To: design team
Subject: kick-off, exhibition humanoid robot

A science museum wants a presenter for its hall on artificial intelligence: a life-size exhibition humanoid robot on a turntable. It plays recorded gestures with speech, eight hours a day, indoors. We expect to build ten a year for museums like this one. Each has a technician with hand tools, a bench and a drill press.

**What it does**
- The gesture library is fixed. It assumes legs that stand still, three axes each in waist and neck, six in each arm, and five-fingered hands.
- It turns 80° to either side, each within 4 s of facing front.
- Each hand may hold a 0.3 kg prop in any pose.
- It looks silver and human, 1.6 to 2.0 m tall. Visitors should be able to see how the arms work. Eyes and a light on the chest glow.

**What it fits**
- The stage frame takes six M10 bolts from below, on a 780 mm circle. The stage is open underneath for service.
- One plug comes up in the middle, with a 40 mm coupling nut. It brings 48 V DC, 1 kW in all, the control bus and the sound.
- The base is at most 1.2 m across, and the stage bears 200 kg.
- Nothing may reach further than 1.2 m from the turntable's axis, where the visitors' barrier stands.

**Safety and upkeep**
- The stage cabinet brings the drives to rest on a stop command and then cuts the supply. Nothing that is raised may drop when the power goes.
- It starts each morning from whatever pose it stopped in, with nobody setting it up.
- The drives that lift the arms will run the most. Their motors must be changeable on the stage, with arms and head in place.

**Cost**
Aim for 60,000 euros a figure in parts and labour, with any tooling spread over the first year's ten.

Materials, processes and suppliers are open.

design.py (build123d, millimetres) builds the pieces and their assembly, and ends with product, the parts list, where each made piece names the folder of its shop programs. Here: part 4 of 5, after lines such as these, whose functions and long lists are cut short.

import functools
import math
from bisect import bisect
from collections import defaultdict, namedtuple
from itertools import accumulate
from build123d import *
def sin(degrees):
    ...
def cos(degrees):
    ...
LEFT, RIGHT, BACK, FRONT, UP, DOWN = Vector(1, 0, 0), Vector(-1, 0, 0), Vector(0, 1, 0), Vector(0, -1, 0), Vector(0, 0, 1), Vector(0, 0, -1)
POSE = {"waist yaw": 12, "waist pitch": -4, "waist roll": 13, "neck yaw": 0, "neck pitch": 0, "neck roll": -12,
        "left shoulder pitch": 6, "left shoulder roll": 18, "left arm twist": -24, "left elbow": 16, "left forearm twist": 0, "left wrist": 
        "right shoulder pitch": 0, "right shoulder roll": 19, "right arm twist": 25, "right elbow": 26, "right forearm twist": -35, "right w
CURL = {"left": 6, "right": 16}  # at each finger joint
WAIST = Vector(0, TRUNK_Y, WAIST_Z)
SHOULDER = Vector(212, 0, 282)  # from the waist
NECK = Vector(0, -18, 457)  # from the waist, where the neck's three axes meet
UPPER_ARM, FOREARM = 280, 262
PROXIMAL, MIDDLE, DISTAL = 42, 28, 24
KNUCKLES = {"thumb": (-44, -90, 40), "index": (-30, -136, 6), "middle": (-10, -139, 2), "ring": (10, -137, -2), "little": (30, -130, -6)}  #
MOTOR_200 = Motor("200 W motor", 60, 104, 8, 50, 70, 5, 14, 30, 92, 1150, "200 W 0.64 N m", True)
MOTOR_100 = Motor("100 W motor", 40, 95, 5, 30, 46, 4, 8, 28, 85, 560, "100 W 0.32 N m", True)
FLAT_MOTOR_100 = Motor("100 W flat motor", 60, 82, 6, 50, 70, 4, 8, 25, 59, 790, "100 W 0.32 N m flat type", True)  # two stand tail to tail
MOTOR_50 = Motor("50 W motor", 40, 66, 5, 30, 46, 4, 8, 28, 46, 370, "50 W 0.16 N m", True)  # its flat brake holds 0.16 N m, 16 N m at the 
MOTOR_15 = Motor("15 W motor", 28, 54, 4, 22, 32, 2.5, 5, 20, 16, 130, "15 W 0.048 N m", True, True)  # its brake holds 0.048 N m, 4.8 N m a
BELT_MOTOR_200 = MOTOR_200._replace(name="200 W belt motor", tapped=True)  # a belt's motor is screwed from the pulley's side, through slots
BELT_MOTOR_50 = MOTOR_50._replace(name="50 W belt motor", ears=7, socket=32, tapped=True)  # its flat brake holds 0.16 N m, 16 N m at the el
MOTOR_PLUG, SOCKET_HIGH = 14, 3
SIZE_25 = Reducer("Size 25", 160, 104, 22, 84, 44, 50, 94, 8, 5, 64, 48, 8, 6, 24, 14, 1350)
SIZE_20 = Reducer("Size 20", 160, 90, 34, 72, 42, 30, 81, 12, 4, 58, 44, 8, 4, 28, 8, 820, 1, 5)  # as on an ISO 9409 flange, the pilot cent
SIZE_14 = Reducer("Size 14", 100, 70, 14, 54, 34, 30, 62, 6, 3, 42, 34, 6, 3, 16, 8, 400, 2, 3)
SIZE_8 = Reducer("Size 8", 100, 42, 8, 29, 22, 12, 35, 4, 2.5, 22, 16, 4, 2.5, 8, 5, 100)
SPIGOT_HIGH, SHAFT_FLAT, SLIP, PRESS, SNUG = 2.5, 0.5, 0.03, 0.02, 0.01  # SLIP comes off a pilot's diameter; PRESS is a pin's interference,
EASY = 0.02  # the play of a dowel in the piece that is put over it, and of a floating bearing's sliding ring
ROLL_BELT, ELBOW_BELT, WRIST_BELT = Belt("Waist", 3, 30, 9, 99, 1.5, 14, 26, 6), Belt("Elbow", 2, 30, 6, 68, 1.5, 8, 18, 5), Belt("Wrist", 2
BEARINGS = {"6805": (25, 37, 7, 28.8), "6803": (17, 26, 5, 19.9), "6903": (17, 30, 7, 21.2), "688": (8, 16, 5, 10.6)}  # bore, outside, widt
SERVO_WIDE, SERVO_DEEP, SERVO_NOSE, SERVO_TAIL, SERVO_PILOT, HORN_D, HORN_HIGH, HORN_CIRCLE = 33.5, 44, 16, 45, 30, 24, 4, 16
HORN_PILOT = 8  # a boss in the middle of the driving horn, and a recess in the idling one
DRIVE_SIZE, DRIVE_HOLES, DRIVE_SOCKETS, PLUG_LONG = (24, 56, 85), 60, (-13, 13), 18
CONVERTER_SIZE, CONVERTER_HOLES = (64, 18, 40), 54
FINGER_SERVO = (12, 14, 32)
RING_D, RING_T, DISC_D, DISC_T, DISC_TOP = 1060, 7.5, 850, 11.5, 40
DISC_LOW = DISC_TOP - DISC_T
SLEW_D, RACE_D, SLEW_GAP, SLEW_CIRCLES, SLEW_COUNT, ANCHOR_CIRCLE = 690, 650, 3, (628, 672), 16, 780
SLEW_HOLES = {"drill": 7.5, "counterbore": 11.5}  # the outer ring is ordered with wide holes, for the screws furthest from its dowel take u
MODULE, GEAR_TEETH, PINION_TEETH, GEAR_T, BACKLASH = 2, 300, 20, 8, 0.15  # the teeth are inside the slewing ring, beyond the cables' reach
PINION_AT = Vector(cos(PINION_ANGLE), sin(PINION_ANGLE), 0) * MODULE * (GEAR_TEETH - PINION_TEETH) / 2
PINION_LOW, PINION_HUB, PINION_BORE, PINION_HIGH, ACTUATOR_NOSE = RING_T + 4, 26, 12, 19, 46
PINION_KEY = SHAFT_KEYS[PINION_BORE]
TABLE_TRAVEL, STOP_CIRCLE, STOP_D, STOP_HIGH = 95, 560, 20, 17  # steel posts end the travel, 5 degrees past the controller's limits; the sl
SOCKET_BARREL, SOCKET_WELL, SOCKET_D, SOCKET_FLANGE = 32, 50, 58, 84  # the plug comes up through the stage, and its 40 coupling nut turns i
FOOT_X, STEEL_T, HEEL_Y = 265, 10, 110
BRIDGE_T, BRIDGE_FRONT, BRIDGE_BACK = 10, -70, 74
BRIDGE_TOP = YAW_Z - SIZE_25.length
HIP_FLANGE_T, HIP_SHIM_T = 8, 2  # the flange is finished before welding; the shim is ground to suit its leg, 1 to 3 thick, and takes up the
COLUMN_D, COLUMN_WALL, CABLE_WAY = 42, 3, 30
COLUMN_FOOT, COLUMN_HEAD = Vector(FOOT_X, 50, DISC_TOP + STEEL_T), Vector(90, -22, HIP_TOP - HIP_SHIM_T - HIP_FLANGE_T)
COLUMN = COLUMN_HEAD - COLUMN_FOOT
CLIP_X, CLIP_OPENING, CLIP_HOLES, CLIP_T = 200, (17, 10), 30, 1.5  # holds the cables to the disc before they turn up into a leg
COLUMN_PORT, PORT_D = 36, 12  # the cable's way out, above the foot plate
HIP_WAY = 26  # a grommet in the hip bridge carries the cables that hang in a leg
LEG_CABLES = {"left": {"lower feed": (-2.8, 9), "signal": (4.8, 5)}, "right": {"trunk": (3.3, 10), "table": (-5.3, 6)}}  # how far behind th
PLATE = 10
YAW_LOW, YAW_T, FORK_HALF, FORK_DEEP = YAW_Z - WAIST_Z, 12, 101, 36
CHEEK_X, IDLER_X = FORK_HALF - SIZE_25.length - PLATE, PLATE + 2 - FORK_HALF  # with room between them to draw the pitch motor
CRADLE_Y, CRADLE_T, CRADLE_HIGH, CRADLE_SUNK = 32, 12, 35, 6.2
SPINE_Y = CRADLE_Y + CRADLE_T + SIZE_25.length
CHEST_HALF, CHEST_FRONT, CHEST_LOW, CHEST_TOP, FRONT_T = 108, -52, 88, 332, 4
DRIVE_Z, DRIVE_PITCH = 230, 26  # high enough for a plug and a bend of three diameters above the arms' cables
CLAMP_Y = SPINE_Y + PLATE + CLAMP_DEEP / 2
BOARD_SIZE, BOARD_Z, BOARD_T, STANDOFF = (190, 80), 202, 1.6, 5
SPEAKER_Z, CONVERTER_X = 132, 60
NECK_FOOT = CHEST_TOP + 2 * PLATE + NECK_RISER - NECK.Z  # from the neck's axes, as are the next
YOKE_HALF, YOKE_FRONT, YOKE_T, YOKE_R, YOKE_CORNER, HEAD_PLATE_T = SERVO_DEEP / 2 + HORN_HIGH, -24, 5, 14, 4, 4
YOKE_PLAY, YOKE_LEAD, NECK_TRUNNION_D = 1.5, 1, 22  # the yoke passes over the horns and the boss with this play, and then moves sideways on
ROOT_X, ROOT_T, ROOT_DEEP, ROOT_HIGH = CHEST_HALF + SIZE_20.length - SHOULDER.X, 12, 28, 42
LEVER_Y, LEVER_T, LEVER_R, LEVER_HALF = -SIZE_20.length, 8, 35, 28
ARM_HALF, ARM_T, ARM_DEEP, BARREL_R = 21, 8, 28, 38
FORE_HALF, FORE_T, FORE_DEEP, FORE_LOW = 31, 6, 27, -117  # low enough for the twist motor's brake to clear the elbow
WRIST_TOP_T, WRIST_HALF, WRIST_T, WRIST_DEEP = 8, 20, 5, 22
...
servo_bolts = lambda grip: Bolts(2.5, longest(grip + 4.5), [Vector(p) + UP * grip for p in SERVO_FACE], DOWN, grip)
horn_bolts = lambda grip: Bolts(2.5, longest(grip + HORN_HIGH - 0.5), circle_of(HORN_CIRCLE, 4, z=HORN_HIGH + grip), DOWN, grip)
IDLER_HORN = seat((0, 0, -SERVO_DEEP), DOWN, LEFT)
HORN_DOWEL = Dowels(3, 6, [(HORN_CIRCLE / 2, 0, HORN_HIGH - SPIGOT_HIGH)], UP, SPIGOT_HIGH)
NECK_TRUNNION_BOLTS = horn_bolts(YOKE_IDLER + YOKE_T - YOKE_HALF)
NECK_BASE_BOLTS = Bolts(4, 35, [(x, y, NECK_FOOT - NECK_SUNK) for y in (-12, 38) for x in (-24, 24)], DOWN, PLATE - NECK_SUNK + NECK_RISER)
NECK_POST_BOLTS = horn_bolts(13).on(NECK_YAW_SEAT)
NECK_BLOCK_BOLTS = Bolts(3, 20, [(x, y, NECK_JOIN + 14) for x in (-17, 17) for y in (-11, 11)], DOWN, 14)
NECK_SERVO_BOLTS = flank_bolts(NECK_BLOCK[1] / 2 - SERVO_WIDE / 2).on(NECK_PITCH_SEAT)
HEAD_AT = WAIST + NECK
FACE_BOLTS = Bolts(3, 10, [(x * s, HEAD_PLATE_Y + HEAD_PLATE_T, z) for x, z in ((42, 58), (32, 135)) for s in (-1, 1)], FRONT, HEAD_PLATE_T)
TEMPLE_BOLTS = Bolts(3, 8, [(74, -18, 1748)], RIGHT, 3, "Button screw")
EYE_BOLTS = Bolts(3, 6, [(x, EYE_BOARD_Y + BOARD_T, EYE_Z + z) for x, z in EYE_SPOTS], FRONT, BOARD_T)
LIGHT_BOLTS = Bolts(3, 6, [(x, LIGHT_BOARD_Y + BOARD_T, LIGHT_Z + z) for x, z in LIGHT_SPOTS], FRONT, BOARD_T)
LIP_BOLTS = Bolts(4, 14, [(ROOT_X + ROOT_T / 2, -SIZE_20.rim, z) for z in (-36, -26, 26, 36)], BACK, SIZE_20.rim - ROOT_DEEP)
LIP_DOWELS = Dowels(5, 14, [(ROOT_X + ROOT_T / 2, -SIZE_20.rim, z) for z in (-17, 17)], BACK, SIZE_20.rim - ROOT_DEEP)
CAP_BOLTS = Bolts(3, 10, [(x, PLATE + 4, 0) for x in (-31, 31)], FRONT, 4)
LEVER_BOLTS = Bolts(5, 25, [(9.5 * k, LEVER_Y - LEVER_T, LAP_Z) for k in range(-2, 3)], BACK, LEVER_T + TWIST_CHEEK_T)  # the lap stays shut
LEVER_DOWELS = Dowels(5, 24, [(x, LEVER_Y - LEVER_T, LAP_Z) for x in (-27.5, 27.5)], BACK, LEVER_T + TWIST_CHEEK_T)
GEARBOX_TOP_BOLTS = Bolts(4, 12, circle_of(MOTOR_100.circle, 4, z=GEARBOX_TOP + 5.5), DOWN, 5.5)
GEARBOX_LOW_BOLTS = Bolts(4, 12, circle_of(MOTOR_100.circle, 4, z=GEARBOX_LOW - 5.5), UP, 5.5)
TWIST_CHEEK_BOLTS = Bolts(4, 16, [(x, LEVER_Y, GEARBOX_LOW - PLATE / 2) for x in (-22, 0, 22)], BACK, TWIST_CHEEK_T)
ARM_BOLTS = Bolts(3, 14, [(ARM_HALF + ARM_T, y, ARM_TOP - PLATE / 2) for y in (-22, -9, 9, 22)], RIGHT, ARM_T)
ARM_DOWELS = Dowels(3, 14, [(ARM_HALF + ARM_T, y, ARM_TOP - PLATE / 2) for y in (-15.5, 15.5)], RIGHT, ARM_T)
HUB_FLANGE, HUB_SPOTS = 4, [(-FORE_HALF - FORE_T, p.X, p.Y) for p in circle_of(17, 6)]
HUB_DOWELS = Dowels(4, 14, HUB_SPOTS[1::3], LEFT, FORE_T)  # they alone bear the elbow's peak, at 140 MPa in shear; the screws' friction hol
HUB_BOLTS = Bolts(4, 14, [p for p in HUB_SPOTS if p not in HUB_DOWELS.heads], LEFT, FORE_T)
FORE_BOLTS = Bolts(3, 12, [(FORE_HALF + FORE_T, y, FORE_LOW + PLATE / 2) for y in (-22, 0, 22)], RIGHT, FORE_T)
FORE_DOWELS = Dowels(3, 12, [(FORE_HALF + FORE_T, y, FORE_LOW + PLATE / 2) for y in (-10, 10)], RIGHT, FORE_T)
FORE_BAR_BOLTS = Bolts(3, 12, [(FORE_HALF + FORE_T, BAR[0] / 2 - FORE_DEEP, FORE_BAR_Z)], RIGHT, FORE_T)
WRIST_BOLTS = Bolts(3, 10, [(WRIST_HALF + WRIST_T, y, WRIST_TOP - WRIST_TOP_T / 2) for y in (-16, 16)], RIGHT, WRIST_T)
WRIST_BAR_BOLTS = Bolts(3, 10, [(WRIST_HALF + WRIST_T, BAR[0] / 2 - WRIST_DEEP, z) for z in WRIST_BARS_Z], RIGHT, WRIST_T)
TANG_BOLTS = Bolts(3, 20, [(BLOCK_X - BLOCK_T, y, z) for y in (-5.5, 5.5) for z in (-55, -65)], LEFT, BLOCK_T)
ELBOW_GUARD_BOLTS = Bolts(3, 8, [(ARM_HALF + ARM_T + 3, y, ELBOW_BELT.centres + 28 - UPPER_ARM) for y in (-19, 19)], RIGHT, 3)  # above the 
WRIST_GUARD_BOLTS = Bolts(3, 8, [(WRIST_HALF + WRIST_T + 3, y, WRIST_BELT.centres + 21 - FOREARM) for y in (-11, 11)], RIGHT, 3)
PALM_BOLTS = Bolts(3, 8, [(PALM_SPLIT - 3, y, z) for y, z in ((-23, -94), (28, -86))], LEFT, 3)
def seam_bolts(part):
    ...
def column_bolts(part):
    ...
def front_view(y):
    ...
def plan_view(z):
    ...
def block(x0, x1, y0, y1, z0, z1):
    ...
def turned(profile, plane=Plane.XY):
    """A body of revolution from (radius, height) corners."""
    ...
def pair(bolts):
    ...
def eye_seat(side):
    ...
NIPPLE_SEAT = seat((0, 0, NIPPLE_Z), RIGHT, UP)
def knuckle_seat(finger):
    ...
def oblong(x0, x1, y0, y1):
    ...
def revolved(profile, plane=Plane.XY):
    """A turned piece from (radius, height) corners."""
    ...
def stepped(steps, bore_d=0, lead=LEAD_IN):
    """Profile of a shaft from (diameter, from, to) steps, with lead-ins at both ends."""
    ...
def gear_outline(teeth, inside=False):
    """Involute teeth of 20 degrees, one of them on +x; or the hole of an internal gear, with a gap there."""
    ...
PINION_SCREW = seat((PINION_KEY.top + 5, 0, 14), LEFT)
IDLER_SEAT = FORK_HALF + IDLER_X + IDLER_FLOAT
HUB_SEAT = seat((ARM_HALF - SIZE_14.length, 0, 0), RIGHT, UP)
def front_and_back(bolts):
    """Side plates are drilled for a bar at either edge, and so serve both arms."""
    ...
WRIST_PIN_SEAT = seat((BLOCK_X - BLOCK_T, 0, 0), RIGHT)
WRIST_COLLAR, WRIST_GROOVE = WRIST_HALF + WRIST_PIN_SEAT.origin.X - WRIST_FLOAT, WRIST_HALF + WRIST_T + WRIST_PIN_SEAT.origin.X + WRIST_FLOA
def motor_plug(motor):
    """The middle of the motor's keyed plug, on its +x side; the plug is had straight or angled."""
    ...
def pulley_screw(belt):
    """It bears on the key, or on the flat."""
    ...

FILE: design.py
SERVO_THREADS = servo_bolts(1)._replace(length=5.1), Bolts(2.5, 4.1, SERVO_FLANK, FRONT, 0), Bolts(2.5, 4.1, [(x, -y, z) for x, y, z in SERVO_FLANK], BACK, 0)
HORN_THREADS = horn_bolts(YOKE_T), horn_bolts(YOKE_T).on(IDLER_HORN)


def make_neck_servo_case():
    with BuildPart() as case:
        with BuildSketch():
            with Locations(((SERVO_TAIL - SERVO_NOSE) / 2, 0)):
                RectangleRounded(SERVO_TAIL + SERVO_NOSE, SERVO_WIDE, 3)
            Circle(5.05, mode=Mode.SUBTRACT)
        extrude(amount=-SERVO_DEEP)
        add(turned(oblong(HORN_D / 2 + 0.3, (SERVO_PILOT - SLIP) / 2, 0, SPIGOT_HIGH)))
        add([rod(h.at, h.along, h.d, h.depth) for bolts in SERVO_THREADS for h in bolts.tapped()], mode=Mode.SUBTRACT)
    return case.part


def make_neck_servo_horn():
    with BuildPart() as horn:
        add(turned([(0, HORN_HIGH), (HORN_D / 2, HORN_HIGH), (HORN_D / 2, 0.1), (5, 0.1), (5, -SERVO_DEEP - 0.1), (HORN_D / 2, -SERVO_DEEP - 0.1), (HORN_D / 2, -SERVO_DEEP - HORN_HIGH), (0, -SERVO_DEEP - HORN_HIGH)]))
        add(turned(stepped([(HORN_PILOT - SLIP, 0, HORN_HIGH + SPIGOT_HIGH)])))
        add(rod(IDLER_HORN.offset(HORN_HIGH).origin, UP, HORN_PILOT, SPIGOT_HIGH + 0.5), mode=Mode.SUBTRACT)
        add([rod(h.at, h.along, h.d, h.depth) for bolts in HORN_THREADS for h in bolts.tapped()], mode=Mode.SUBTRACT)
        add([rod(p, UP, HORN_DOWEL.size + EASY, HORN_HIGH) for p in HORN_DOWEL.at(-0.5)], mode=Mode.SUBTRACT)
    return horn.part


def make_finger_servo_case():
    thick, wide, long = FINGER_SERVO
    with BuildPart() as case:
        add([block(-thick / 2, thick / 2, -wide / 2, wide / 2, 0, long), block(-thick / 2, thick / 2, -wide / 2 - 1, wide / 2 + 1, 20, 24), rod((0, -wide / 2, 0), BACK, 2 * JOINT_R, wide)])
        add([block(-20, 20, -3, 3, -20, JOINT_R), rod((0, -wide / 2, 0), BACK, 4.06, wide)], mode=Mode.SUBTRACT)
    return case.part


def make_finger_servo_lever():
    with BuildPart() as lever:
        add([rod((0, -2.9, 0), BACK, 8, 5.8), rod((0, -FINGER_SERVO[1] / 2, 0), BACK, 4, FINGER_SERVO[1]), block(-3, 3, -2.8, 2.8, -18.8, 0)])
        add(rod((0, -5, -15), BACK, PIN_D, 10), mode=Mode.SUBTRACT)
    return lever.part


NIPPLE_THREAD = Bolts(3, NIPPLE_LONG - NIPPLE_FLOOR - PITCH[3], [(0, 0, NIPPLE_LONG - NIPPLE_FLOOR)], DOWN, 0)


def make_tendon_nipple():
    with BuildPart() as nipple:
        with BuildSketch(plan_view(-NIPPLE_FLOOR)):
            RegularPolygon(NIPPLE_FLATS / 2, 6, major_radius=False, rotation=30)
        extrude(amount=NIPPLE_LONG)
        add([rod(RIGHT * NIPPLE_FLATS, LEFT, TENDON_D + 0.2, 2 * NIPPLE_FLATS), *(rod(h.at, h.along, h.d, h.depth) for h in NIPPLE_THREAD.tapped())], mode=Mode.SUBTRACT)
    return nipple.part


def make_tendon_ferrule():
    return revolved(oblong(TENDON_D / 2, FERRULE_D / 2, 0, FERRULE_LONG))


def make_hand_controller():
    thick, wide, high = CONTROLLER_SIZE
    with BuildPart() as module:
        add(block(-0.5, 0.5, -wide / 2, wide / 2, -high / 2, high / 2))
        add([rod((-1, y, 0), LEFT, PEG_D + PEG_PLAY, 2) for y in PEGS], mode=Mode.SUBTRACT)
        for y, half, way in [*((y, 2.5, -1) for y in FINGER_SOCKETS.values()), (SUPPLY_SOCKET, 4.5, 1)]:  # keyed sockets for each finger and for supply and CAN, with their plugs; they straddle the board, so it lies in either palm
            add(block(-thick / 2, thick / 2, y - half, y + half, way * high / 2, way * (high / 2 - 4.5)))
            add(block(0.2 - thick / 2, thick / 2 - 0.2, y - half + 0.2, y + half - 0.2, way * high / 2, way * (high / 2 + SMALL_PLUG)))
    return module.part


def race(r):
    middle = (RING_T + DISC_LOW) / 2
    return [(r, middle - 3), (r + 3, middle), (r, middle + 3)]


def make_slewing_outer_ring():
    r, low = RACE_D / 2, RING_T + SLEW_GAP
    screw_holes = [hole._replace(d=SLEW_HOLES[hole.kind]) for hole in SLEW_OUTER_BOLTS.clear(DISC_LOW - low - SLEW_OUTER_BOLTS.grip)]
    with BuildPart() as ring:
        add(turned([(SLEW_D / 2, DISC_LOW), (SLEW_D / 2, low), (r, low), *race(r), (r, DISC_LOW)]))
        add([hole_shape(hole) for hole in screw_holes + SLEW_DOWEL._replace(heads=SLEW_DOWEL.at(-10), grip=20).clear()], mode=Mode.SUBTRACT)
    return ring.part


def make_slewing_inner_ring():
    r, top = RACE_D / 2 - 0.3, DISC_LOW - SLEW_GAP
    with BuildPart() as ring:
        add(turned([(0, RING_T), (r, RING_T), *race(r), (r, top), (0, top)]))
        add([rod(h.at, h.along, h.d, h.depth) for h in SLEW_INNER_BOLTS.tapped()], mode=Mode.SUBTRACT)
        with BuildSketch():
            add(gear_outline(GEAR_TEETH, inside=True))
        extrude(amount=DISC_LOW, mode=Mode.SUBTRACT)
    return ring.part


def make_table_actuator_case():
    with BuildPart() as case:
        with BuildSketch():
            RectangleRounded(54, 54, 5)
        extrude(amount=4)
        add([rod((0, 0, 0), UP, 52, 36), rod((0, 0, 0), DOWN, ACTUATOR_NOSE - SLIP, 18)])
        add([rod((0, 0, 10), DOWN, PINION_BORE + 0.1, 40), rod((0, 0, -16), UP, 30.2, 10), *(hole_shape(hole) for hole in ACTUATOR_BOLTS.clear())], mode=Mode.SUBTRACT)
    return case.part


def make_table_actuator_shaft():
    low = PINION_LOW - COLUMN_FOOT.Z
    with BuildPart() as shaft:
        add(turned(stepped([(PINION_BORE, low, -15.9), (30, -15.9, -6.1), (PINION_BORE, -6.1, 9.8)])))
        add(block(0, PINION_KEY.top, -PINION_KEY.wide / 2, PINION_KEY.wide / 2, low + 0.5, low + 0.5 + PINION_KEY.long))  # its key
    return shaft.part


DRIVE_THREADS = Bolts(4, 6, [(0, DRIVE_SIZE[1] / 2, z) for z in (-DRIVE_HOLES / 2, DRIVE_HOLES / 2)], FRONT, 0)


def make_servo_drive():
    _, deep, high = DRIVE_SIZE
    with BuildPart() as drive:
        Box(*DRIVE_SIZE)
        with BuildSketch(front_view(-deep / 2)):  # cooling fins
            with GridLocations(4.5, 0, 4, 1):
                Rectangle(2.2, high)
        extrude(amount=-8, mode=Mode.SUBTRACT)
        for grow, long in ((1, 3), (0, PLUG_LONG)):  # sockets, with their keyed plugs: the motors' below, supply and CAN in front and above
            half = 6 + grow
            add([block(-half, half, y - half - 2, y + half + 2, -high / 2, -high / 2 - long) for y in DRIVE_SOCKETS])
            add([block(-half, half, -half - 2, half + 2, high / 2, high / 2 + long), block(-half, half, -deep / 2 - long, 8 - deep / 2, -half - 2, half + 2)])
        add([rod(h.at, h.along, h.d, h.depth) for h in DRIVE_THREADS.tapped()], mode=Mode.SUBTRACT)
    return drive.part


def make_converter():
    wide, deep, high = CONVERTER_SIZE
    with BuildPart() as module:
        add([block(-wide / 2, wide / 2, 0, 3, -high / 2, high / 2), block(10 - wide / 2, wide / 2 - 10, 0, deep, -high / 2, high / 2)])
        add([rod((x, 0, 0), BACK, CLEARANCE[3], 3) for x in (-CONVERTER_HOLES / 2, CONVERTER_HOLES / 2)], mode=Mode.SUBTRACT)
    return module.part


def make_board_spacer():
    return revolved(oblong(CLEARANCE[3] / 2, 3, 0, STANDOFF))


def make_cable_clip():
    wide, high = CLIP_OPENING
    with BuildPart() as clip:
        add([block(-5, 5, -CLIP_HOLES / 2 - 5, CLIP_HOLES / 2 + 5, -CLIP_T, 0), block(-5, 5, -wide / 2 - CLIP_T, wide / 2 + CLIP_T, -high - CLIP_T, 0)])
        add([block(-6, 6, -wide / 2, wide / 2, -high, 1), *(hole_shape(hole) for hole in CLIP_BOLTS.clear())], mode=Mode.SUBTRACT)
    return clip.part


def grommet(hole, wall, bores, nose=1.6):
    """It snaps into a hole in a wall that lies below z = 0; bores are (y, diameter)."""
    r = hole / 2
    with BuildPart() as ring:
        add(turned([(0, 1.5), (r + 2, 1.5), (r + 2, 0), (r, 0), (r, -wall), (r + 0.7, -wall), (r - 0.5, -wall - nose), (0, -wall - nose)]))
        add([rod((0, y, 2), DOWN, d, wall + nose + 3) for y, d in bores], mode=Mode.SUBTRACT)
    return ring.part


def make_column_grommet():
    return grommet(PORT_D, 4.4, [(0, LEG_CABLES["right"]["table"][1])])


def hip_cables(hand):
    return [way for name, way in LEG_CABLES[hand].items() if name != "table"]


def hip_grommet(hand):
    return grommet(HIP_WAY, BRIDGE_T + 0.1, hip_cables(hand), HIP_FLANGE_T)  # its long nose lines the shim and the flange


def make_loudspeaker():
    with BuildPart() as speaker:
        with BuildSketch():
            RectangleRounded(52, 52, 5)
            with Locations(*circle_of(58, 4)):
                Circle(CLEARANCE[3] / 2, mode=Mode.SUBTRACT)
        extrude(amount=3)
        add(turned([(0, 0), (18, 0), (14, -10), (14, -20), (0, -20)]))
        add(turned([(0, 3), (22, 3), (7, -5), (0, -3)]) & turned([(0, 4), (22, 4), (22, 1), (15, -1), (7, -5), (0, -5)]), mode=Mode.SUBTRACT)
    return speaker.part


def make_base_socket():
    with BuildPart() as socket:
        well, top = RING_T + 8, DISC_LOW - 2
        add(turned([(0, 1), (SOCKET_BARREL / 2, 1), (SOCKET_BARREL / 2, well), (SOCKET_WELL / 2, well), (SOCKET_WELL / 2, RING_T), (SOCKET_FLANGE / 2, RING_T),
                    (SOCKET_FLANGE / 2, RING_T + 3), (SOCKET_D / 2, RING_T + 3), (SOCKET_D / 2, top), (0, top)]))
        add([hole_shape(hole) for hole in SOCKET_BOLTS.clear()], mode=Mode.SUBTRACT)
    return socket.part


# ---------------------------------------------------------------- links, joints and the order of assembly
places, bodies, joints, joins, stops, couples, drives, cables, tools = defaultdict(list), {}, [], [], [], [], [], [], []


def listed(vector):
    return [round(v, 4) + 0.0 for v in vector]


class Link:
    """A body and its coordinates. Side -1 reads sizes of the left limb as those of the right one."""

    def __init__(self, name, frame=Location(), side=1, origin=(0, 0, 0)):
        self.name, self.frame, self.side = name, frame * Pos(side * Vector(origin).X, *tuple(origin)[1:]), side
        bodies.setdefault(name, [])

    def at(self, origin, side=None):
        return Link(self.name, self.frame, side or self.side, origin)

    def sided(self, v):
        return Vector(self.side * Vector(v).X, Vector(v).Y, Vector(v).Z)

    def point(self, p):
        return (self.frame * Pos(self.sided(p))).position

    def way(self, v):
        return self.point(v) - self.frame.position

    def place(self, plane, even):
        """On the right side a piece is turned over; even is its axis across which it is symmetric."""
        turn = lambda axis: -1 if self.side < 0 and even == axis else 1
        return Plane(self.point(plane.origin), self.way(plane.x_dir) * turn("x"), self.way(plane.z_dir) * turn("z")).location

    def hinge(self, name, body, at, axis, limits=None, angle=None, **more):
        """The link that turns on this one, in the same coordinates while the joint is at zero."""
        angle = POSE.get(name, 0) if angle is None else angle
        joints.append({"name": name, "type": "hinge", "on": self.name, "moves": body, "at": listed(self.point(at)), "axis": listed(self.way(axis) * self.side),
                       **({"range": [limit - angle for limit in limits]} if limits else {}), **more})
        return Link(body, self.frame * Pos(self.sided(at)) * Location((0, 0, 0), self.sided(axis) * self.side, angle) * Pos(-self.sided(at)), self.side)

    def fit(self, piece, plane=Plane.XY, even="y"):
        places[piece].append(self.place(plane, even))
        bodies[self.name].append(f"{piece}-{len(places[piece])}")
        return bodies[self.name][-1]


class Bench:
    """Steps of assembly; a bench's work is put on as one group."""

    def __init__(self, name=""):
        self.name, self.steps = name, []

    def add(self, copies, link, come=UP, travel=120):
        self.steps.append({"put": list(copies), **({"from": listed(link.way(come)), "travel": travel} if self.steps else {})})
        return copies[0] if len(copies) == 1 else copies

    def steer(self, copies, link, *moves):
        """In several straight moves, given from the place outward."""
        self.steps.append({"put": copies, "path": [listed(link.way(move)) for move in moves]})

    def put(self, link, piece, come=UP, plane=Plane.XY, even="y", travel=120):
        return self.add([link.fit(piece, plane, even)], link, come, travel)

    def bring(self, other, link, *moves):
        """Another bench's work, in several straight moves."""
        self.steps.append({"group": other.name, "steps": other.steps})
        self.steer(["@" + other.name], link, *moves)

    def take(self, other, link, come, travel=200):
        self.steps.append({"group": other.name, "steps": other.steps})
        self.steps.append({"put": ["@" + other.name], **({"from": listed(link.way(come)), "travel": travel} if len(self.steps) > 1 else {})})

    def screw(self, link, *sets):
        for bolts in sets:
            self.add([link.fit(bolts.name(), seat(p, -bolts.along)) for p in bolts.heads], link, -bolts.along, bolts.length + 2)

    def screw_on_washers(self, link, bolts):
        """Each is fastened before the next washer is laid on."""
        for face, head in zip(bolts.at(0), bolts.at(-WASHERS[bolts.size][2])):
            self.put(link, f"Washer M{bolts.size:g}", -bolts.along, seat(face, -bolts.along), travel=bolts.length)
            self.screw(link, bolts._replace(heads=[head]))

    def dowel(self, link, host, *sets):
        for pins in sets:
            copies = [link.fit(pins.name(), seat(p, pins.along)) for p in pins.heads]
            joins.extend([copy, host, "press"] for copy in copies)
            self.add(copies, link, -pins.along, pins.length)

    def put_pinned(self, link, piece, come, pins, **placing):
        """A piece whose sets of dowels are pressed in before it is put on."""
        press = Bench(f"{piece.lower()} of the {link.name}")
        copy = press.put(link, piece, **placing)
        press.dowel(link, copy, *pins)
        self.take(press, link, come, 30)
        return copy

    def inserts(self, link, host, *sets):
        for bolts in sets:
            copies = [link.fit(f"Insert M{bolts.size}", seat(p, -bolts.along)) for p in bolts.at(bolts.grip)]
            joins.extend([copy, host, "press"] for copy in copies)  # knurled, and set with heat
            self.add(copies, link, -bolts.along, 8)

    def bond(self, link, piece, host, come, plane=Plane.XY, even="y"):
        joins.append([self.put(link, piece, come, plane, even, 25), host, "glue"])

    def bearing(self, number, outer, inner, plane, host, on_shaft=False):
        """Pressed into its seat, or onto its shaft, from the side that the plane's z points away from."""
        rings = self.add([outer.fit(f"Bearing {number} outer ring", plane), inner.fit(f"Bearing {number} inner ring", plane)], outer, -plane.z_dir, 30)
        joins.append([rings[on_shaft], host, "press"])
        return rings[1]


def reducer(bench, size, fixed, moving, plane, joint, axis, mount, belt=False, on_child=False, flat=None, turn=0):
    """A strain wave unit with its housing on the link fixed, turned by so much; gives the link of its wave generator."""
    wave = fixed.hinge(f"{joint} input", f"{joint} input", plane.origin, axis)
    shaft = (f"{size.name} input shaft", seat(plane.origin, plane.z_dir, plane.y_dir)) if belt else (f"{size.name} wave generator", flat or plane)
    parts = bench.add([fixed.fit(f"{size.name} housing", spun(plane, turn)), moving.fit(f"{size.name} output", plane), wave.fit(*shaft)], fixed, plane.z_dir, 60)
    bench.screw(fixed, flange_bolts(size, mount).on(spun(plane, turn)))
    couples.append({"follows": f"{joint} input", "drive": joint, "ratio": size.ratio if on_child else -size.ratio, "between": [parts[2], parts[1]], "unit": True})
    return wave


def motor(bench, kind, fixed, rotor, plane, mount, joint, rated, peak, speed):
    """Rated and peak are the lower of what the motor gives through the gearing, and what the reducer bears."""
    parts = bench.add([fixed.fit(f"{kind.name} case", plane), rotor.fit(f"{kind.name} rotor", plane)], fixed, -plane.z_dir, kind.reach + 5)
    fasten = bench.screw_on_washers if kind.tapped else bench.screw
    fasten(fixed, motor_bolts(kind, mount).on(plane))
    drives.append({"joint": joint, "by": parts, "rated": rated, "peak": peak, "speed": speed, "brake": kind.brake})


def belt_stage(bench, belt, link, wave, rotor, wave_plane, motor_plane, gap):
    """Two pulleys and their belt; the shafts stand so that a hex key reaches the set screws."""
    out, wheels = motor_plane.z_dir, []
    for spinner, plane, flat in ((wave, wave_plane, wave_plane.y_dir), (rotor, motor_plane, motor_plane.x_dir)):
        on = seat(plane.origin + out * gap, out, flat)
        wheels.append(bench.put(spinner, f"{belt.name} pulley", out, on, travel=25))
        bench.put(spinner, "Set screw M3x4", on.x_dir, seat(on.from_local_coords(pulley_screw(belt).origin), on.x_dir), travel=8)
    band = link.fit(f"{belt.name} belt", seat(wave_plane.origin + out * gap, out, motor_plane.origin - wave_plane.origin))
    bench.steps.append({"put": [band], "in_place": "wound"})  # slipped over the flanges with the motor slid in; the motor is then drawn back and locked
    couples.append({"follows": rotor.name, "drive": wave.name, "between": wheels, "belt": band})


def cable(d, *stops, finish="black rubber"):
    """Stops: (link, point, direction)."""
    cables.append({"d": d, "finish": finish, "through": [[link.name, listed(link.point(p)), listed(link.way(Vector(v).normalized()))] for link, p, v in stops]})


def bends(*corners):
    """Stops from corner to corner (link, point), with the widest bend that fits at each; a corner in line pins the cable there."""
    points = [link.point(p) for link, p in corners]
    runs = [b - a for a, b in zip(points, points[1:])]
    ways = [run.normalized() for run in runs]
    turns = [0, *(math.tan(math.radians(a.get_angle(b)) / 2) for a, b in zip(ways, ways[1:])), 0]
    widest = [run.length / max(a + b, 1e-4) for run, a, b in zip(runs, turns, turns[1:])]
    through = [(corners[0][0], points[0], ways[0])]
    for (link, _), point, before, after, turn, radius in zip(corners[1:], points[1:], ways, ways[1:] + ways[-1:], turns[1:], map(min, widest, widest[1:] + widest[-1:])):
        middle = [(point + (after - before).normalized() * radius * (math.hypot(1, turn) - 1), (before + after).normalized())] if turn > 0.5 else []
        for p, way in ((point - before * radius * turn, before), *middle, (point + after * radius * turn, after)):
            if (p - through[-1][1]).length > 0.5:
                through.append((link, p, way))
    return [(Link(link.name), p, way) for link, p, way in through]


def route(d, *corners, finish="black rubber"):
    cable(d, *bends(*corners), finish=finish)


def tied(stops, aside):
    """The stops of a lead that is tied along a cable."""
    for link, p, way in stops:
        aside = (aside - way * aside.dot(way)).normalized() * aside.length
        yield link, p + aside, way


def on(link, *points):
    return [(link, Vector(p)) for p in points]


def into(link, kind, plane, run, out=None):
    """The last corners before a motor's plug, which points out from the motor unless it is an angled one."""
    out = plane.x_dir if out is None else out
    mouth = plane.from_local_coords(motor_plug(kind)) + out * MOTOR_PLUG / 2
    return on(link, mouth + out * run, mouth)


def build_base(line, floor, table):
    disc = line.put(table, "Disc")
    line.dowel(table, disc, SLEW_DOWEL, *pair(FOOT_DOWELS))
    gear, _ = line.add([floor.fit("Slewing inner ring"), table.fit("Slewing outer ring")], floor, DOWN, 40)
    line.screw(table, SLEW_OUTER_BOLTS)
    line.add([table.fit("Cable clip", at) for at in CLIP_SEATS], table, DOWN, 20)
    dogs = line.add([table.fit("Stop post", at) for at in DOG_SEATS], table, DOWN, 20)
    line.screw(table, *(CLIP_BOLTS.on(at) for at in CLIP_SEATS), *(STOP_BOLT.on(at) for at in DOG_SEATS))
    ring = Bench("floor ring")
    ring.put(floor, "Floor ring")
    post = ring.put(floor, "Stop post", UP, STOP_SEAT, travel=20)
    stops.extend({"joint": "turntable", "at": side * TABLE_TRAVEL, "between": [dog, post]} for side, dog in zip((-1, 1), dogs))
    ring.put(floor, "Base socket", travel=30)
    ring.screw(floor, SOCKET_BOLTS, STOP_BOLT.on(STOP_SEAT))
    line.take(ring, floor, DOWN, 60)
    line.screw(floor, SLEW_INNER_BOLTS)
    for side, hand in ((1, "left"), (-1, "right")):
        leg, weldment = table.at((0, 0, 0), side), Bench(f"{hand} leg frame")
        foot = weldment.put(table, f"Foot plate {hand}")
        column = weldment.put(leg, "Leg column", UP, COLUMN_SEAT)
        joins.extend([[column, foot, "weld"], [weldment.put(leg, "Hip flange", UP, Plane(COLUMN_HEAD)), column, "weld"]])  # MIG fillets all round; both plates are bolted to the jig until the frame is cold
        if side < 0:
            joins.append([weldment.put(leg, "Column grommet", COLUMN_SEAT.x_dir, seat(COLUMN_SEAT.from_local_coords((COLUMN_D / 2, 0, COLUMN_PORT)), COLUMN_SEAT.x_dir), travel=15), column, "snap"])
        line.take(weldment, leg, UP)
        line.screw(leg, FOOT_BOLTS)
    spin, unit = table.hinge("table pinion", "table pinion", PINION_AT, UP), Bench("table drive")
    outward = PINION_AT.normalized()
    parts = unit.add([table.fit("Table actuator case", ACTUATOR_SEAT), spin.fit("Table actuator shaft", seat(ACTUATOR_SEAT.origin, UP, outward))], table)
    on_shaft = seat(PINION_AT + UP * PINION_LOW, UP, outward)
    pinion = unit.put(spin, "Pinion", DOWN, on_shaft, travel=30)
    unit.put(spin, "Set screw M5x5", outward, seat(on_shaft.from_local_coords(PINION_SCREW.origin), outward), travel=10)
    line.take(unit, table, UP, 60)
    line.screw(table, ACTUATOR_BOLTS.on(ACTUATOR_SEAT))
    couples.append({"follows": "table pinion", "drive": "turntable", "ratio": -GEAR_TEETH / PINION_TEETH, "between": [pinion, gear]})
    drives.append({"joint": "turntable", "by": parts, "rated": 85, "peak": 250, "speed": 30, "brake": False})
    for side in (1, -1):
        foot = table.at((FOOT_X, 0, 0), side)
        shell = foot.fit("Foot shell", even="x")
        line.steer([shell], foot, UP * 50, COLUMN - UP * 170, UP * 200)  # over the hip flange and down the column
        line.screw(foot, HEEL_BOLTS)
        for way, hand in ((LEFT, "left"), (RIGHT, "right")):
            line.bond(table.at((side * FOOT_X, 0, 0)), f"Ankle trim {hand}", shell, way)


def build_legs(line, table):
    for side, hand in ((1, "left"), (-1, "right")):
        leg, shells = table.at((0, 0, 0), side), {}
        for part in ("shin", "thigh"):
            back, up = LEG_SPLIT.z_dir, LEG_SPLIT.x_dir
            front = Bench(f"{hand} {part} front")
            shells[part] = front.put(table, f"{part.title()} front {hand}")
            front.inserts(leg, shells[part], seam_bolts(part))
            line.steer([table.fit(f"{part.title()} rear {hand}")], leg, *((up * 55, back * 150) if part == "shin" else ((up + back) * 120,)))
            line.screw(leg, column_bolts(part))
            line.bring(front, leg, *[up * 55] * (part == "shin"), back * -150)
            line.screw(leg, seam_bolts(part))
        for piece, part, angle in (("Thigh inset", "thigh", 10), ("Outer knee trim", "thigh", 42), ("Inner knee trim", "thigh", -42), ("Outer calf inset", "shin", 52), ("Inner calf inset", "shin", -52), ("Outer shin inset", "shin", 35), ("Inner shin inset", "shin", -35)):
            line.bond(table, f"{piece} {hand}", shells[part], (side * sin(angle), -cos(angle), 0))


def build_pelvis(line, table, fork):
    bridge = Bench("hip bridge")
    plate_copy = bridge.put(table, "Hip bridge")
    wave = reducer(bridge, SIZE_25, table, fork.at(-WAIST), YAW_SEAT, "waist yaw", UP, BRIDGE_T)
    motor(bridge, MOTOR_200, table, wave, YAW_SEAT.offset(-BRIDGE_T), BRIDGE_T, "waist yaw", 67, 176, 45)
    bridge.put(table, "Servo drive", DOWN, seat(PELVIS_DRIVE.origin, LEFT, BACK), travel=30)
    bridge.screw(table, PELVIS_DRIVE_BOLTS)
    line.add([table.at(COLUMN_HEAD, side).fit("Hip shim", plan_view(HIP_FLANGE_T)) for side in (1, -1)], table, UP, 20)
    line.take(bridge, table, UP)  # a column's head gives 1 for 45 N, so a hand draws its threads under the bridge's holes
    line.screw(table, *pair(HIP_BOLTS))
    for side, hand in ((1, "left"), (-1, "right")):
        joins.append([line.put(table, f"Hip grommet {hand}", UP, Plane((side * COLUMN_HEAD.X, COLUMN_HEAD.Y, BRIDGE_TOP)), travel=20), plate_copy, "snap"])


def close_pelvis(line, table):
    rear = Bench("pelvis rear")
    rear.bond(table, "Crotch cover", rear.put(table, "Pelvis rear"), FRONT)
    line.take(rear, table, BACK, 140)
    line.screw(table, PELVIS_REAR_BOLTS)
    front = Bench("pelvis front")
    shell = front.put(table, "Pelvis front")
    front.inserts(table, shell, PELVIS_SEAM_BOLTS)
    front.bond(table, "Pelvis plate", shell, FRONT)
    line.take(front, table, FRONT, 120)
    line.screw(table, PELVIS_SEAM_BOLTS)

def build_trunk(line, fork, cradle, chest, neck):
    trunk = Bench("trunk")
    trunk.put(chest, "Spine plate")
    wave = reducer(trunk, SIZE_25, chest, cradle, ROLL_SEAT, "waist roll", BACK, PLATE, belt=True, on_child=True)
    rotor = chest.hinge("waist roll motor", "waist roll motor", ROLL_MOTOR.origin, BACK)
    motor(trunk, BELT_MOTOR_200, chest, rotor, ROLL_MOTOR, PLATE, "waist roll", 67, 176, 30)
    belt_stage(trunk, ROLL_BELT, chest, wave, rotor, ROLL_SEAT, ROLL_MOTOR, PLATE + 0.5)
    trunk.put(chest, "Belt guard", BACK, travel=30)
    trunk.screw(chest, GUARD_BOLTS)
    trunk.dowel(cradle, trunk.put(cradle, "Cradle back", FRONT, travel=30), CHEEK_DOWELS, IDLER_DOWELS)
    trunk.screw(cradle, output_bolts(SIZE_25, CRADLE_T - CRADLE_SUNK).on(ROLL_SEAT))
    trunk.put(cradle, "Cradle cheek", LEFT, travel=30)
    trunk.screw(cradle, CHEEK_BOLTS)
    wave = reducer(trunk, SIZE_25, cradle, fork, PITCH_SEAT, "waist pitch", LEFT, PLATE, on_child=True)
    motor(trunk, MOTOR_200, cradle, wave, PITCH_SEAT.offset(-PLATE), PLATE, "waist pitch", 67, 176, 30)
    idler = Bench("idler cheek")
    cheek = idler.put(cradle, "Idler cheek")
    pin = idler.put(cradle, "Idler pin", RIGHT, seat((IDLER_X, 0, 0), RIGHT), travel=20)
    joins.append([pin, cheek, "press"])
    idler.bearing("6903", fork, cradle, seat((IDLER_X - IDLER_SEAT - BEARINGS["6903"][2], 0, 0), LEFT), pin, on_shaft=True)
    trunk.take(idler, cradle, RIGHT, 30)
    trunk.screw(cradle, IDLER_BOLTS)
    for k in range(-3, 4):
        trunk.put(chest, "Servo drive", FRONT, Plane((k * DRIVE_PITCH, SPINE_Y - DRIVE_SIZE[1] / 2, DRIVE_Z)))
    trunk.screw(chest, DRIVE_BOLTS)
    shoulders = {}
    for side, hand in ((1, "left"), (-1, "right")):
        flank, bench = chest.at((0, 0, 0), side), Bench(f"{hand} chest side")
        shoulders[hand] = flank.hinge(f"{hand} shoulder pitch", f"{hand} shoulder", SHOULDER, RIGHT, (-40, 150))
        bench.dowel(flank, bench.put(flank, f"Chest side {hand}", plane=Plane((CHEST_HALF - PLATE / 2, 0, 0)), even="x"), SPINE_DOWELS, TOP_DOWELS)
        wave = reducer(bench, SIZE_20, flank, shoulders[hand], spun(SHOULDER_PITCH_SEAT, ROOT_TURN[hand]), f"{hand} shoulder pitch", RIGHT, PLATE, flat=SHOULDER_PITCH_SEAT, turn=PITCH_HOUSING_TURN - ROOT_TURN[hand])
        motor(bench, FLAT_MOTOR_100, flank, wave, SHOULDER_PITCH_SEAT.offset(-PLATE), PLATE, f"{hand} shoulder pitch", 36, 92, 90)
        trunk.bring(bench, flank, FRONT * 12, LEFT * 120)
        trunk.screw(flank, SPINE_BOLTS)
    trunk.put(chest, "Chest top", UP, travel=80)
    trunk.screw(chest, *pair(TOP_BOLTS))
    top, below = Bench("neck base"), chest.at(NECK)
    plate_copy = top.put(below, "Neck base")
    servo = top.add([below.fit("Neck servo case", NECK_YAW_SEAT), neck.fit("Neck servo horn", NECK_YAW_SEAT)], below, DOWN, 20)
    top.screw(below, servo_bolts(PLATE - 3).on(NECK_YAW_SEAT))
    top.bearing("6805", below, neck, seat((0, 0, NECK_FOOT), DOWN), plate_copy)
    drives.append({"joint": "neck yaw", "by": servo, "rated": 3, "peak": 9, "speed": 120, "brake": False})
    trunk.put(below, "Neck collar", UP, travel=20)
    trunk.take(top, chest, UP, 80)
    trunk.screw(below, NECK_BASE_BOLTS)
    trunk.put(neck, "Neck post", UP, travel=30)
    trunk.screw(neck, NECK_POST_BOLTS)
    front = Bench("chest front")
    front.put(chest, "Chest front")
    for x, volts in ((-CONVERTER_X, 24), (CONVERTER_X, 12)):
        front.put(chest, f"Converter {volts} V", FRONT, seat((x, CHEST_FRONT - FRONT_T, SPEAKER_Z), UP, RIGHT), travel=30)
    front.screw(chest, CONVERTER_BOLTS)
    front.put(chest, "Loudspeaker", FRONT, seat((0, CHEST_FRONT - FRONT_T, SPEAKER_Z), FRONT, LEFT), travel=30)
    front.screw(chest, SPEAKER_BOLTS)
    front.add([chest.fit("Board spacer", seat(p, FRONT)) for p in BOARD_BOLTS.at(BOARD_BOLTS.grip)], chest, FRONT, 20)
    front.put(chest, "Distribution board", FRONT, seat((0, CHEST_FRONT - FRONT_T - STANDOFF, BOARD_Z), FRONT, LEFT), travel=30)
    front.screw(chest, BOARD_BOLTS)
    trunk.take(front, chest, FRONT, 60)
    trunk.screw(chest, *pair(FRONT_BOLTS))
    yaw_plate = line.put(fork, "Yaw plate", UP, travel=30)
    line.screw(fork, output_bolts(SIZE_25, YAW_T).on(YAW_OUTPUT))
    line.dowel(fork, yaw_plate, *pair(FORK_DOWELS))
    line.put(fork, "Drive upright", LEFT, travel=30)
    line.screw(fork, FORK_BOLTS)
    line.bring(trunk, fork, RIGHT * 6, UP * 100)  # onto the upright's pilot bore
    line.screw(fork, output_bolts(SIZE_25, PLATE).on(PITCH_SEAT))
    line.put(fork, "Bearing upright", RIGHT, travel=30)
    line.screw(fork, FORK_BOLTS.mirrored())
    return shoulders


def close_trunk(line, chest):
    skin, front = chest.at(-WAIST), Bench("chest shell")
    for side, hand in ((1, "left"), (-1, "right")):
        flank, jaw = chest.at((0, 0, 0), side), Bench(f"{hand} cable clamp")
        jaw.inserts(flank, jaw.put(chest, f"Cable clamp {hand}"), CLAMP_BOLTS)
        line.take(jaw, flank, BACK, 30)
        line.screw(flank, CLAMP_FOOT_BOLTS)
        line.put(flank, "Clamp cap", UP, Plane(BACK * CLAMP_Y), travel=20)
        line.screw(flank, CLAMP_BOLTS)
    line.put(skin, "Back shell", BACK, travel=160)
    line.screw(chest, *pair(BACK_BOLTS))
    line.put(skin, "Rib shell", FRONT, travel=160)
    line.screw(chest, *pair(RIB_BOLTS))
    shell = front.put(skin, "Chest shell")
    front.inserts(skin, shell, LIGHT_BOLTS)
    front.put(skin, "Light board", BACK, seat((0, LIGHT_BOARD_Y + BOARD_T, LIGHT_Z), FRONT, LEFT), travel=20)
    front.screw(skin, LIGHT_BOLTS)
    front.bond(skin, "Light lens", shell, FRONT)
    line.take(front, chest, FRONT, 160)
    line.screw(chest, *pair(CHEST_SIDE_BOLTS), *pair(CHEST_TOP_BOLTS))


def build_head(line, neck):
    yoke = neck.hinge("neck pitch", "neck yoke", (0, 0, 0), LEFT, (-20, 20))
    head = yoke.hinge("neck roll", "head", (0, 0, 0), BACK, (-20, 20))
    line.put(neck, "Neck block", UP, travel=30)
    line.screw(neck, NECK_BLOCK_BOLTS)
    servo = line.add([neck.fit("Neck servo case", NECK_PITCH_SEAT), yoke.fit("Neck servo horn", NECK_PITCH_SEAT)], neck, UP, 40)
    line.screw(neck, NECK_SERVO_BOLTS)
    drives.append({"joint": "neck pitch", "by": servo, "rated": 3, "peak": 9, "speed": 90, "brake": False})
    gimbal = Bench("head frame")
    servo = gimbal.add([head.fit("Neck servo case", NECK_ROLL_SEAT), yoke.fit("Neck servo horn", NECK_ROLL_SEAT)], head)
    gimbal.put(head, "Head plate", BACK, travel=20)
    gimbal.screw(head, servo_bolts(HEAD_PLATE_T).on(NECK_ROLL_SEAT))
    gimbal.put_pinned(yoke, "Neck yoke", BACK, [HORN_DOWEL.on(plane) for plane in (NECK_PITCH_SEAT, NECK_ROLL_SEAT)])
    gimbal.screw(yoke, horn_bolts(YOKE_T).on(NECK_ROLL_SEAT))
    drives.append({"joint": "neck roll", "by": servo, "rated": 3, "peak": 9, "speed": 90, "brake": False})
    line.bring(gimbal, yoke, LEFT * (SPIGOT_HIGH + YOKE_PLAY / 2), FRONT * 60)
    line.screw(yoke, horn_bolts(YOKE_T).on(NECK_PITCH_SEAT))
    line.put(yoke, "Neck trunnion", RIGHT, seat(RIGHT * YOKE_HALF, RIGHT, DOWN), travel=20)
    line.screw(yoke, NECK_TRUNNION_BOLTS.on(IDLER_HORN).on(NECK_PITCH_SEAT))
    skin, face = head.at(-HEAD_AT), Bench("face")
    shell = face.put(skin, "Face shell")
    face.inserts(skin, shell, FACE_BOLTS.on(Plane(HEAD_AT)), EYE_BOLTS, *pair(TEMPLE_BOLTS))
    face.put(skin, "Eye board", BACK, seat((0, EYE_BOARD_Y + BOARD_T, EYE_Z), FRONT, LEFT), travel=20)
    face.screw(skin, EYE_BOLTS)
    face.bond(skin, "Visor", shell, FRONT)
    for side in (-1, 1):
        face.bond(skin, "Eye lens", shell, eye_seat(side).z_dir, eye_seat(side).offset(-0.8))
    line.take(face, head, FRONT, 120)
    line.screw(head, FACE_BOLTS)
    line.put(skin, "Skull", BACK, travel=140)
    line.screw(skin, *pair(TEMPLE_BOLTS))
    return head


def build_hand(bench, wrist, hand):
    palm = Bench(f"{hand} hand")
    body = palm.put(wrist, f"Palm {hand}", even="x")
    palm.inserts(wrist, body, TANG_BOLTS, PALM_BOLTS)
    for finger in KNUCKLES:
        name, at, digit = f"{hand} {finger}", knuckle_seat(finger), Bench(f"{hand} {finger}")
        link = wrist.hinge(f"{name} knuckle", f"{name} proximal", at.origin, at.y_dir, (0, 80), CURL[hand])
        servo = digit.add([wrist.fit("Finger servo case", at), link.fit("Finger servo lever", at)], wrist)
        drives.append({"joint": f"{name} knuckle", "by": servo, "rated": 0.15, "peak": 0.5, "speed": 180, "brake": False})
        parent = digit.put(link, "Proximal link", -at.z_dir, at, travel=20)
        pin_at = lambda on, z: seat(on.from_local_coords((0, -8, z)), on.y_dir)
        joins.append([digit.put(link, "Finger pin", at.y_dir, pin_at(at, -15), travel=20), parent, "press"])
        chain, drive = [(link, at)], f"{name} knuckle"
        palm.put(wrist, "Tendon ferrule", RIGHT, seat(at.from_local_coords(PALM_ANCHOR), at.z_dir), travel=20)
        if finger != "thumb":
            digit.put(link, "Tendon ferrule", LEFT, seat(at.from_local_coords(LINK_ANCHOR), at.z_dir), travel=10)
        for piece, length in (("Middle link", PROXIMAL), ("Finger tip", MIDDLE)) if finger != "thumb" else (("Finger tip", PROXIMAL),):
            at, before = at.offset(-length), link
            joint = f"{name} {piece.split()[piece == 'Finger tip'].lower()}"
            link = before.hinge(f"{joint} joint", joint, at.origin, at.y_dir, (0, 80), CURL[hand])
            child = digit.put(link, piece, -at.z_dir, at, travel=20)
            joins.append([digit.put(before, "Finger pin", at.y_dir, pin_at(at, 0), travel=20), parent, "press"])
            nipple = Plane(at.location * NIPPLE_SEAT.location)
            digit.bond(link, "Tendon nipple", child, RIGHT, nipple)
            digit.put(link, "Set screw M3x4", RIGHT, nipple.offset(4), travel=10)
            couples.append({"follows": f"{joint} joint", "drive": drive, "ratio": 1, "cable": True})
            chain.append((link, at))
            parent, drive = child, f"{joint} joint"
        palm.take(digit, wrist, RIGHT, 30)
        finger_cords(wrist, chain)
    palm.put(wrist, "Hand controller", RIGHT, Plane(Vector(CONTROLLER_AT) + LEFT * (PALM_SPLIT + CONTROLLER_SIZE[0] / 2)), "x", 20)
    palm.put(wrist, f"Palm cover {hand}", RIGHT, even="x", travel=30)
    palm.screw(wrist, PALM_BOLTS)
    bench.take(palm, wrist, DOWN, 60)
    bench.screw(wrist, TANG_BOLTS)
    tools.append({"on": body, "at": listed(wrist.point((-30, 0, -130))), "payload_kg": 0.3})


def build_arm(line, shoulder, hand):
    shoulder = shoulder.at(SHOULDER)
    lever = shoulder.hinge(f"{hand} shoulder roll", f"{hand} lever", (0, 0, 0), FRONT, (0, 100))
    upper = lever.hinge(f"{hand} arm twist", f"{hand} upper arm", (0, 0, 0), UP, (-60, 60))
    fore = upper.hinge(f"{hand} elbow", f"{hand} forearm", (0, 0, -UPPER_ARM), RIGHT, (0, 110)).at((0, 0, -UPPER_ARM))
    lower = fore.hinge(f"{hand} forearm twist", f"{hand} lower forearm", (0, 0, 0), UP, (-80, 80))
    wrist = lower.hinge(f"{hand} wrist", f"{hand} hand", (0, 0, -FOREARM), RIGHT, (-35, 35)).at((0, 0, -FOREARM))

    line.put_pinned(shoulder, "Shoulder root", LEFT, [LIP_DOWELS, output_dowels(SIZE_20, ROOT_T).on(spun(SHOULDER_PITCH_OUTPUT, ROOT_TURN[hand]))], even="z")
    line.screw(shoulder, output_bolts(SIZE_20, ROOT_T - 4.5).on(SHOULDER_PITCH_OUTPUT))
    housing = Bench(f"{hand} shoulder")
    housing.put(shoulder, "Shoulder housing", even="z")
    wave = reducer(housing, SIZE_20, shoulder, lever, SHOULDER_ROLL_SEAT, f"{hand} shoulder roll", FRONT, PLATE)
    motor(housing, MOTOR_100, shoulder, wave, SHOULDER_ROLL_SEAT.offset(-PLATE), PLATE, f"{hand} shoulder roll", 36, 92, 90)
    housing.put(shoulder, "Shoulder cap", BACK, even="x")
    housing.screw(shoulder, CAP_BOLTS)
    line.bring(housing, shoulder, FRONT * 8, LEFT * 60)
    line.screw(shoulder, LIP_BOLTS)

    arm = Bench(f"{hand} arm")
    bevel = lever.hinge(f"{hand} arm twist motor", f"{hand} arm twist motor", TWIST_MOTOR.origin, FRONT)
    box_at, first = TWIST_SEAT.offset(-PLATE), len(arm.steps)
    arm.add([lever.fit("Gearbox case", even="x"), bevel.fit("Gearbox input", TWIST_MOTOR)], lever)
    arm.put(lever, "Twist mount", DOWN, even="x", travel=40)
    arm.screw(lever, GEARBOX_LOW_BOLTS)
    wave = reducer(arm, SIZE_14, lever, upper, TWIST_SEAT, f"{hand} arm twist", UP, PLATE)
    arm.steps[first]["put"].append(wave.fit("Gearbox output", box_at))
    couples.append({"follows": bevel.name, "drive": wave.name, "ratio": 1, "between": arm.steps[first]["put"][1:], "unit": True})
    motor(arm, MOTOR_100, lever, bevel, TWIST_MOTOR, PLATE, f"{hand} arm twist", 10, 36, 120)
    arm.dowel(lever, arm.put(lever, f"Twist top {hand}", UP, even="x", travel=30), LEVER_DOWELS)
    arm.screw(lever, GEARBOX_TOP_BOLTS)
    arm.put(lever, "Twist cheek", FRONT, even="x", travel=30)
    arm.screw(lever, TWIST_CHEEK_BOLTS)
    arm.put_pinned(lever, "Arm lever", FRONT, [output_dowels(SIZE_20, LEVER_T).on(SHOULDER_ROLL_SEAT)], even="x")
    arm.screw(lever, LEVER_BOLTS)
    arm.put_pinned(upper, "Arm top", DOWN, [*pair(ARM_DOWELS), output_dowels(SIZE_14, PLATE).on(TWIST_SEAT)])
    arm.screw(upper, output_bolts(SIZE_14, PLATE).on(TWIST_SEAT))

    elbow, elbow_at = Bench(f"{hand} elbow"), fore.at((0, 0, UPPER_ARM))
    outer = elbow.put(upper, "Arm outer plate")
    trunnion = elbow.put(upper, "Elbow trunnion", LEFT, seat(ELBOW_SEAT.origin, LEFT), travel=20)
    joins.append([trunnion, outer, "press"])
    elbow_wave = reducer(elbow, SIZE_14, upper, elbow_at, ELBOW_SEAT, f"{hand} elbow", RIGHT, ARM_T, belt=True)
    elbow_rotor = upper.hinge(f"{hand} elbow motor", f"{hand} elbow motor", ELBOW_MOTOR.origin, RIGHT)
    motor(elbow, BELT_MOTOR_50, upper, elbow_rotor, ELBOW_MOTOR, ARM_T, f"{hand} elbow", 10, 30, 120)
    elbow.put_pinned(fore, "Elbow hub", RIGHT, [HUB_DOWELS, output_dowels(SIZE_14, HUB_FLANGE).on(HUB_SEAT.offset(-SIZE_14.length))], plane=HUB_SEAT)
    elbow.screw(elbow_at, output_bolts(SIZE_14, HUB_FLANGE).on(ELBOW_SEAT))
    elbow.put(upper, "Elbow barrel", RIGHT, ELBOW_SEAT, travel=60)
    arm.take(elbow, upper, LEFT, 90)
    arm.screw(upper, ARM_BOLTS)
    side = Bench(f"{hand} inner arm plate")
    side.bearing("6805", upper, elbow_at, seat((-ARM_HALF, 0, -UPPER_ARM), RIGHT), side.put(upper, "Arm inner plate"))
    arm.take(side, upper, RIGHT, 30)
    arm.screw(upper, ARM_BOLTS.mirrored())

    forearm = Bench(f"{hand} forearm")
    forearm.dowel(fore, forearm.put(fore, "Forearm mount"), *pair(FORE_DOWELS))
    wave = reducer(forearm, SIZE_14, fore, lower, FORE_SEAT, f"{hand} forearm twist", UP, PLATE, flat=FORE_MOTOR.offset(PLATE))
    motor(forearm, MOTOR_50, fore, wave, FORE_MOTOR, PLATE, f"{hand} forearm twist", 10, 30, 150)
    forearm.put_pinned(lower, "Wrist top", DOWN, [output_dowels(SIZE_14, WRIST_TOP_T).on(FORE_SEAT)])
    forearm.screw(lower, output_bolts(SIZE_14, WRIST_TOP_T).on(FORE_SEAT))
    unit, wrist_at = Bench(f"{hand} wrist"), wrist.at((0, 0, FOREARM))
    unit.put(lower, "Wrist outer plate")
    wrist_wave = reducer(unit, SIZE_8, lower, wrist_at, WRIST_SEAT, f"{hand} wrist", RIGHT, WRIST_T, belt=True)
    wrist_rotor = lower.hinge(f"{hand} wrist motor", f"{hand} wrist motor", WRIST_MOTOR.origin, RIGHT)
    motor(unit, MOTOR_15, lower, wrist_rotor, WRIST_MOTOR, WRIST_T, f"{hand} wrist", 2.4, 4.8, 150)
    belt_stage(unit, WRIST_BELT, lower, wrist_wave, wrist_rotor, WRIST_SEAT, WRIST_MOTOR, WRIST_T + 4)
    unit.put(lower, "Wrist guard", LEFT, travel=30)
    unit.screw(lower, WRIST_GUARD_BOLTS)
    pivot = Bench(f"{hand} wrist block")
    block_copy = pivot.put(wrist, "Wrist block")
    joins.append([pivot.put(wrist, "Wrist pin", RIGHT, WRIST_PIN_SEAT, travel=20), block_copy, "press"])
    unit.take(pivot, wrist, RIGHT, 20)
    unit.screw(wrist, output_bolts(SIZE_8, BLOCK_T - 5).on(WRIST_OUTPUT))
    unit.add([lower.fit("Wrist bar", Plane((0, y, z))) for bolts in front_and_back(WRIST_BAR_BOLTS) for _, y, z in bolts.heads], lower, RIGHT, 20)
    unit.screw(lower, *front_and_back(WRIST_BAR_BOLTS))
    forearm.take(unit, lower, LEFT, 70)
    forearm.screw(lower, WRIST_BOLTS)
    side = Bench(f"{hand} inner wrist plate")
    side.bearing("688", lower, wrist_at, seat((-WRIST_HALF, 0, -FOREARM), RIGHT), side.put(lower, "Wrist inner plate"))
    forearm.take(side, lower, RIGHT, 20)
    forearm.screw(lower, WRIST_BOLTS.mirrored(), *(bolts.mirrored() for bolts in front_and_back(WRIST_BAR_BOLTS)))
    forearm.put(wrist, "E-clip", DOWN, seat(WRIST_PIN_SEAT.offset(WRIST_GROOVE).origin, RIGHT, UP), travel=12)
    build_hand(forearm, wrist, hand)
    forearm.put(fore, "Forearm inner plate", RIGHT, travel=20)
    forearm.screw(fore, FORE_BOLTS.mirrored())
    forearm.add([fore.fit("Forearm bar", Plane((0, y, z))) for bolts in front_and_back(FORE_BAR_BOLTS) for _, y, z in bolts.heads], fore, LEFT, 20)
    forearm.screw(fore, *(bolts.mirrored() for bolts in front_and_back(FORE_BAR_BOLTS)))
    arm.take(forearm, fore, RIGHT, 100)
    arm.screw(fore, HUB_BOLTS)
    side = Bench(f"{hand} outer forearm plate")
    joins.append([trunnion, side.bearing("6803", fore, upper.at((0, 0, -UPPER_ARM)), seat((FORE_HALF, 0, 0), LEFT), side.put(fore, "Forearm outer plate")), "press"])
    arm.take(side, fore, LEFT, 30)
    arm.screw(fore, FORE_BOLTS, *front_and_back(FORE_BAR_BOLTS))
    belt_stage(arm, ELBOW_BELT, upper, elbow_wave, elbow_rotor, ELBOW_SEAT, ELBOW_MOTOR, FORE_HALF + FORE_T + 1 - ARM_HALF)
    arm.put(upper, "Elbow guard", LEFT, travel=30)
    arm.screw(upper, ELBOW_GUARD_BOLTS)
    line.take(arm, lever, FRONT, 60)
    line.screw(lever, output_bolts(SIZE_20, LEVER_T).on(SHOULDER_ROLL_SEAT))
    return shoulder, lever, upper, fore, lower, wrist


def build_robot():
    line, floor = Bench(), Link("floor")
    table = floor.hinge("turntable", "table", (0, 0, 0), UP, (-TABLE_TRAVEL, TABLE_TRAVEL))  # all other ranges are the controller's limits; it also keeps the hands off the body
    fork = table.hinge("waist yaw", "waist fork", WAIST, UP, (-45, 45)).at(WAIST)
    cradle = fork.hinge("waist pitch", "waist cradle", (0, 0, 0), LEFT, (-10, 20))
    chest = cradle.hinge("waist roll", "chest", (0, 0, 0), BACK, (-15, 15))
    neck = chest.hinge("neck yaw", "neck", NECK, UP, (-60, 60)).at(NECK)
    build_base(line, floor, table)
    build_legs(line, table)
    build_pelvis(line, table, fork)
    shoulders = build_trunk(line, fork, cradle, chest, neck)
    close_pelvis(line, table)
    close_trunk(line, chest)
    head = build_head(line, neck)
    wire_pelvis(floor, table, fork, cradle, chest)
    wire_chest(chest, neck, head)
    for hand, shoulder in shoulders.items():
        wire_arm(hand, chest.at((0, 0, 0), shoulder.side), *build_arm(line, shoulder, hand))
    return line.steps
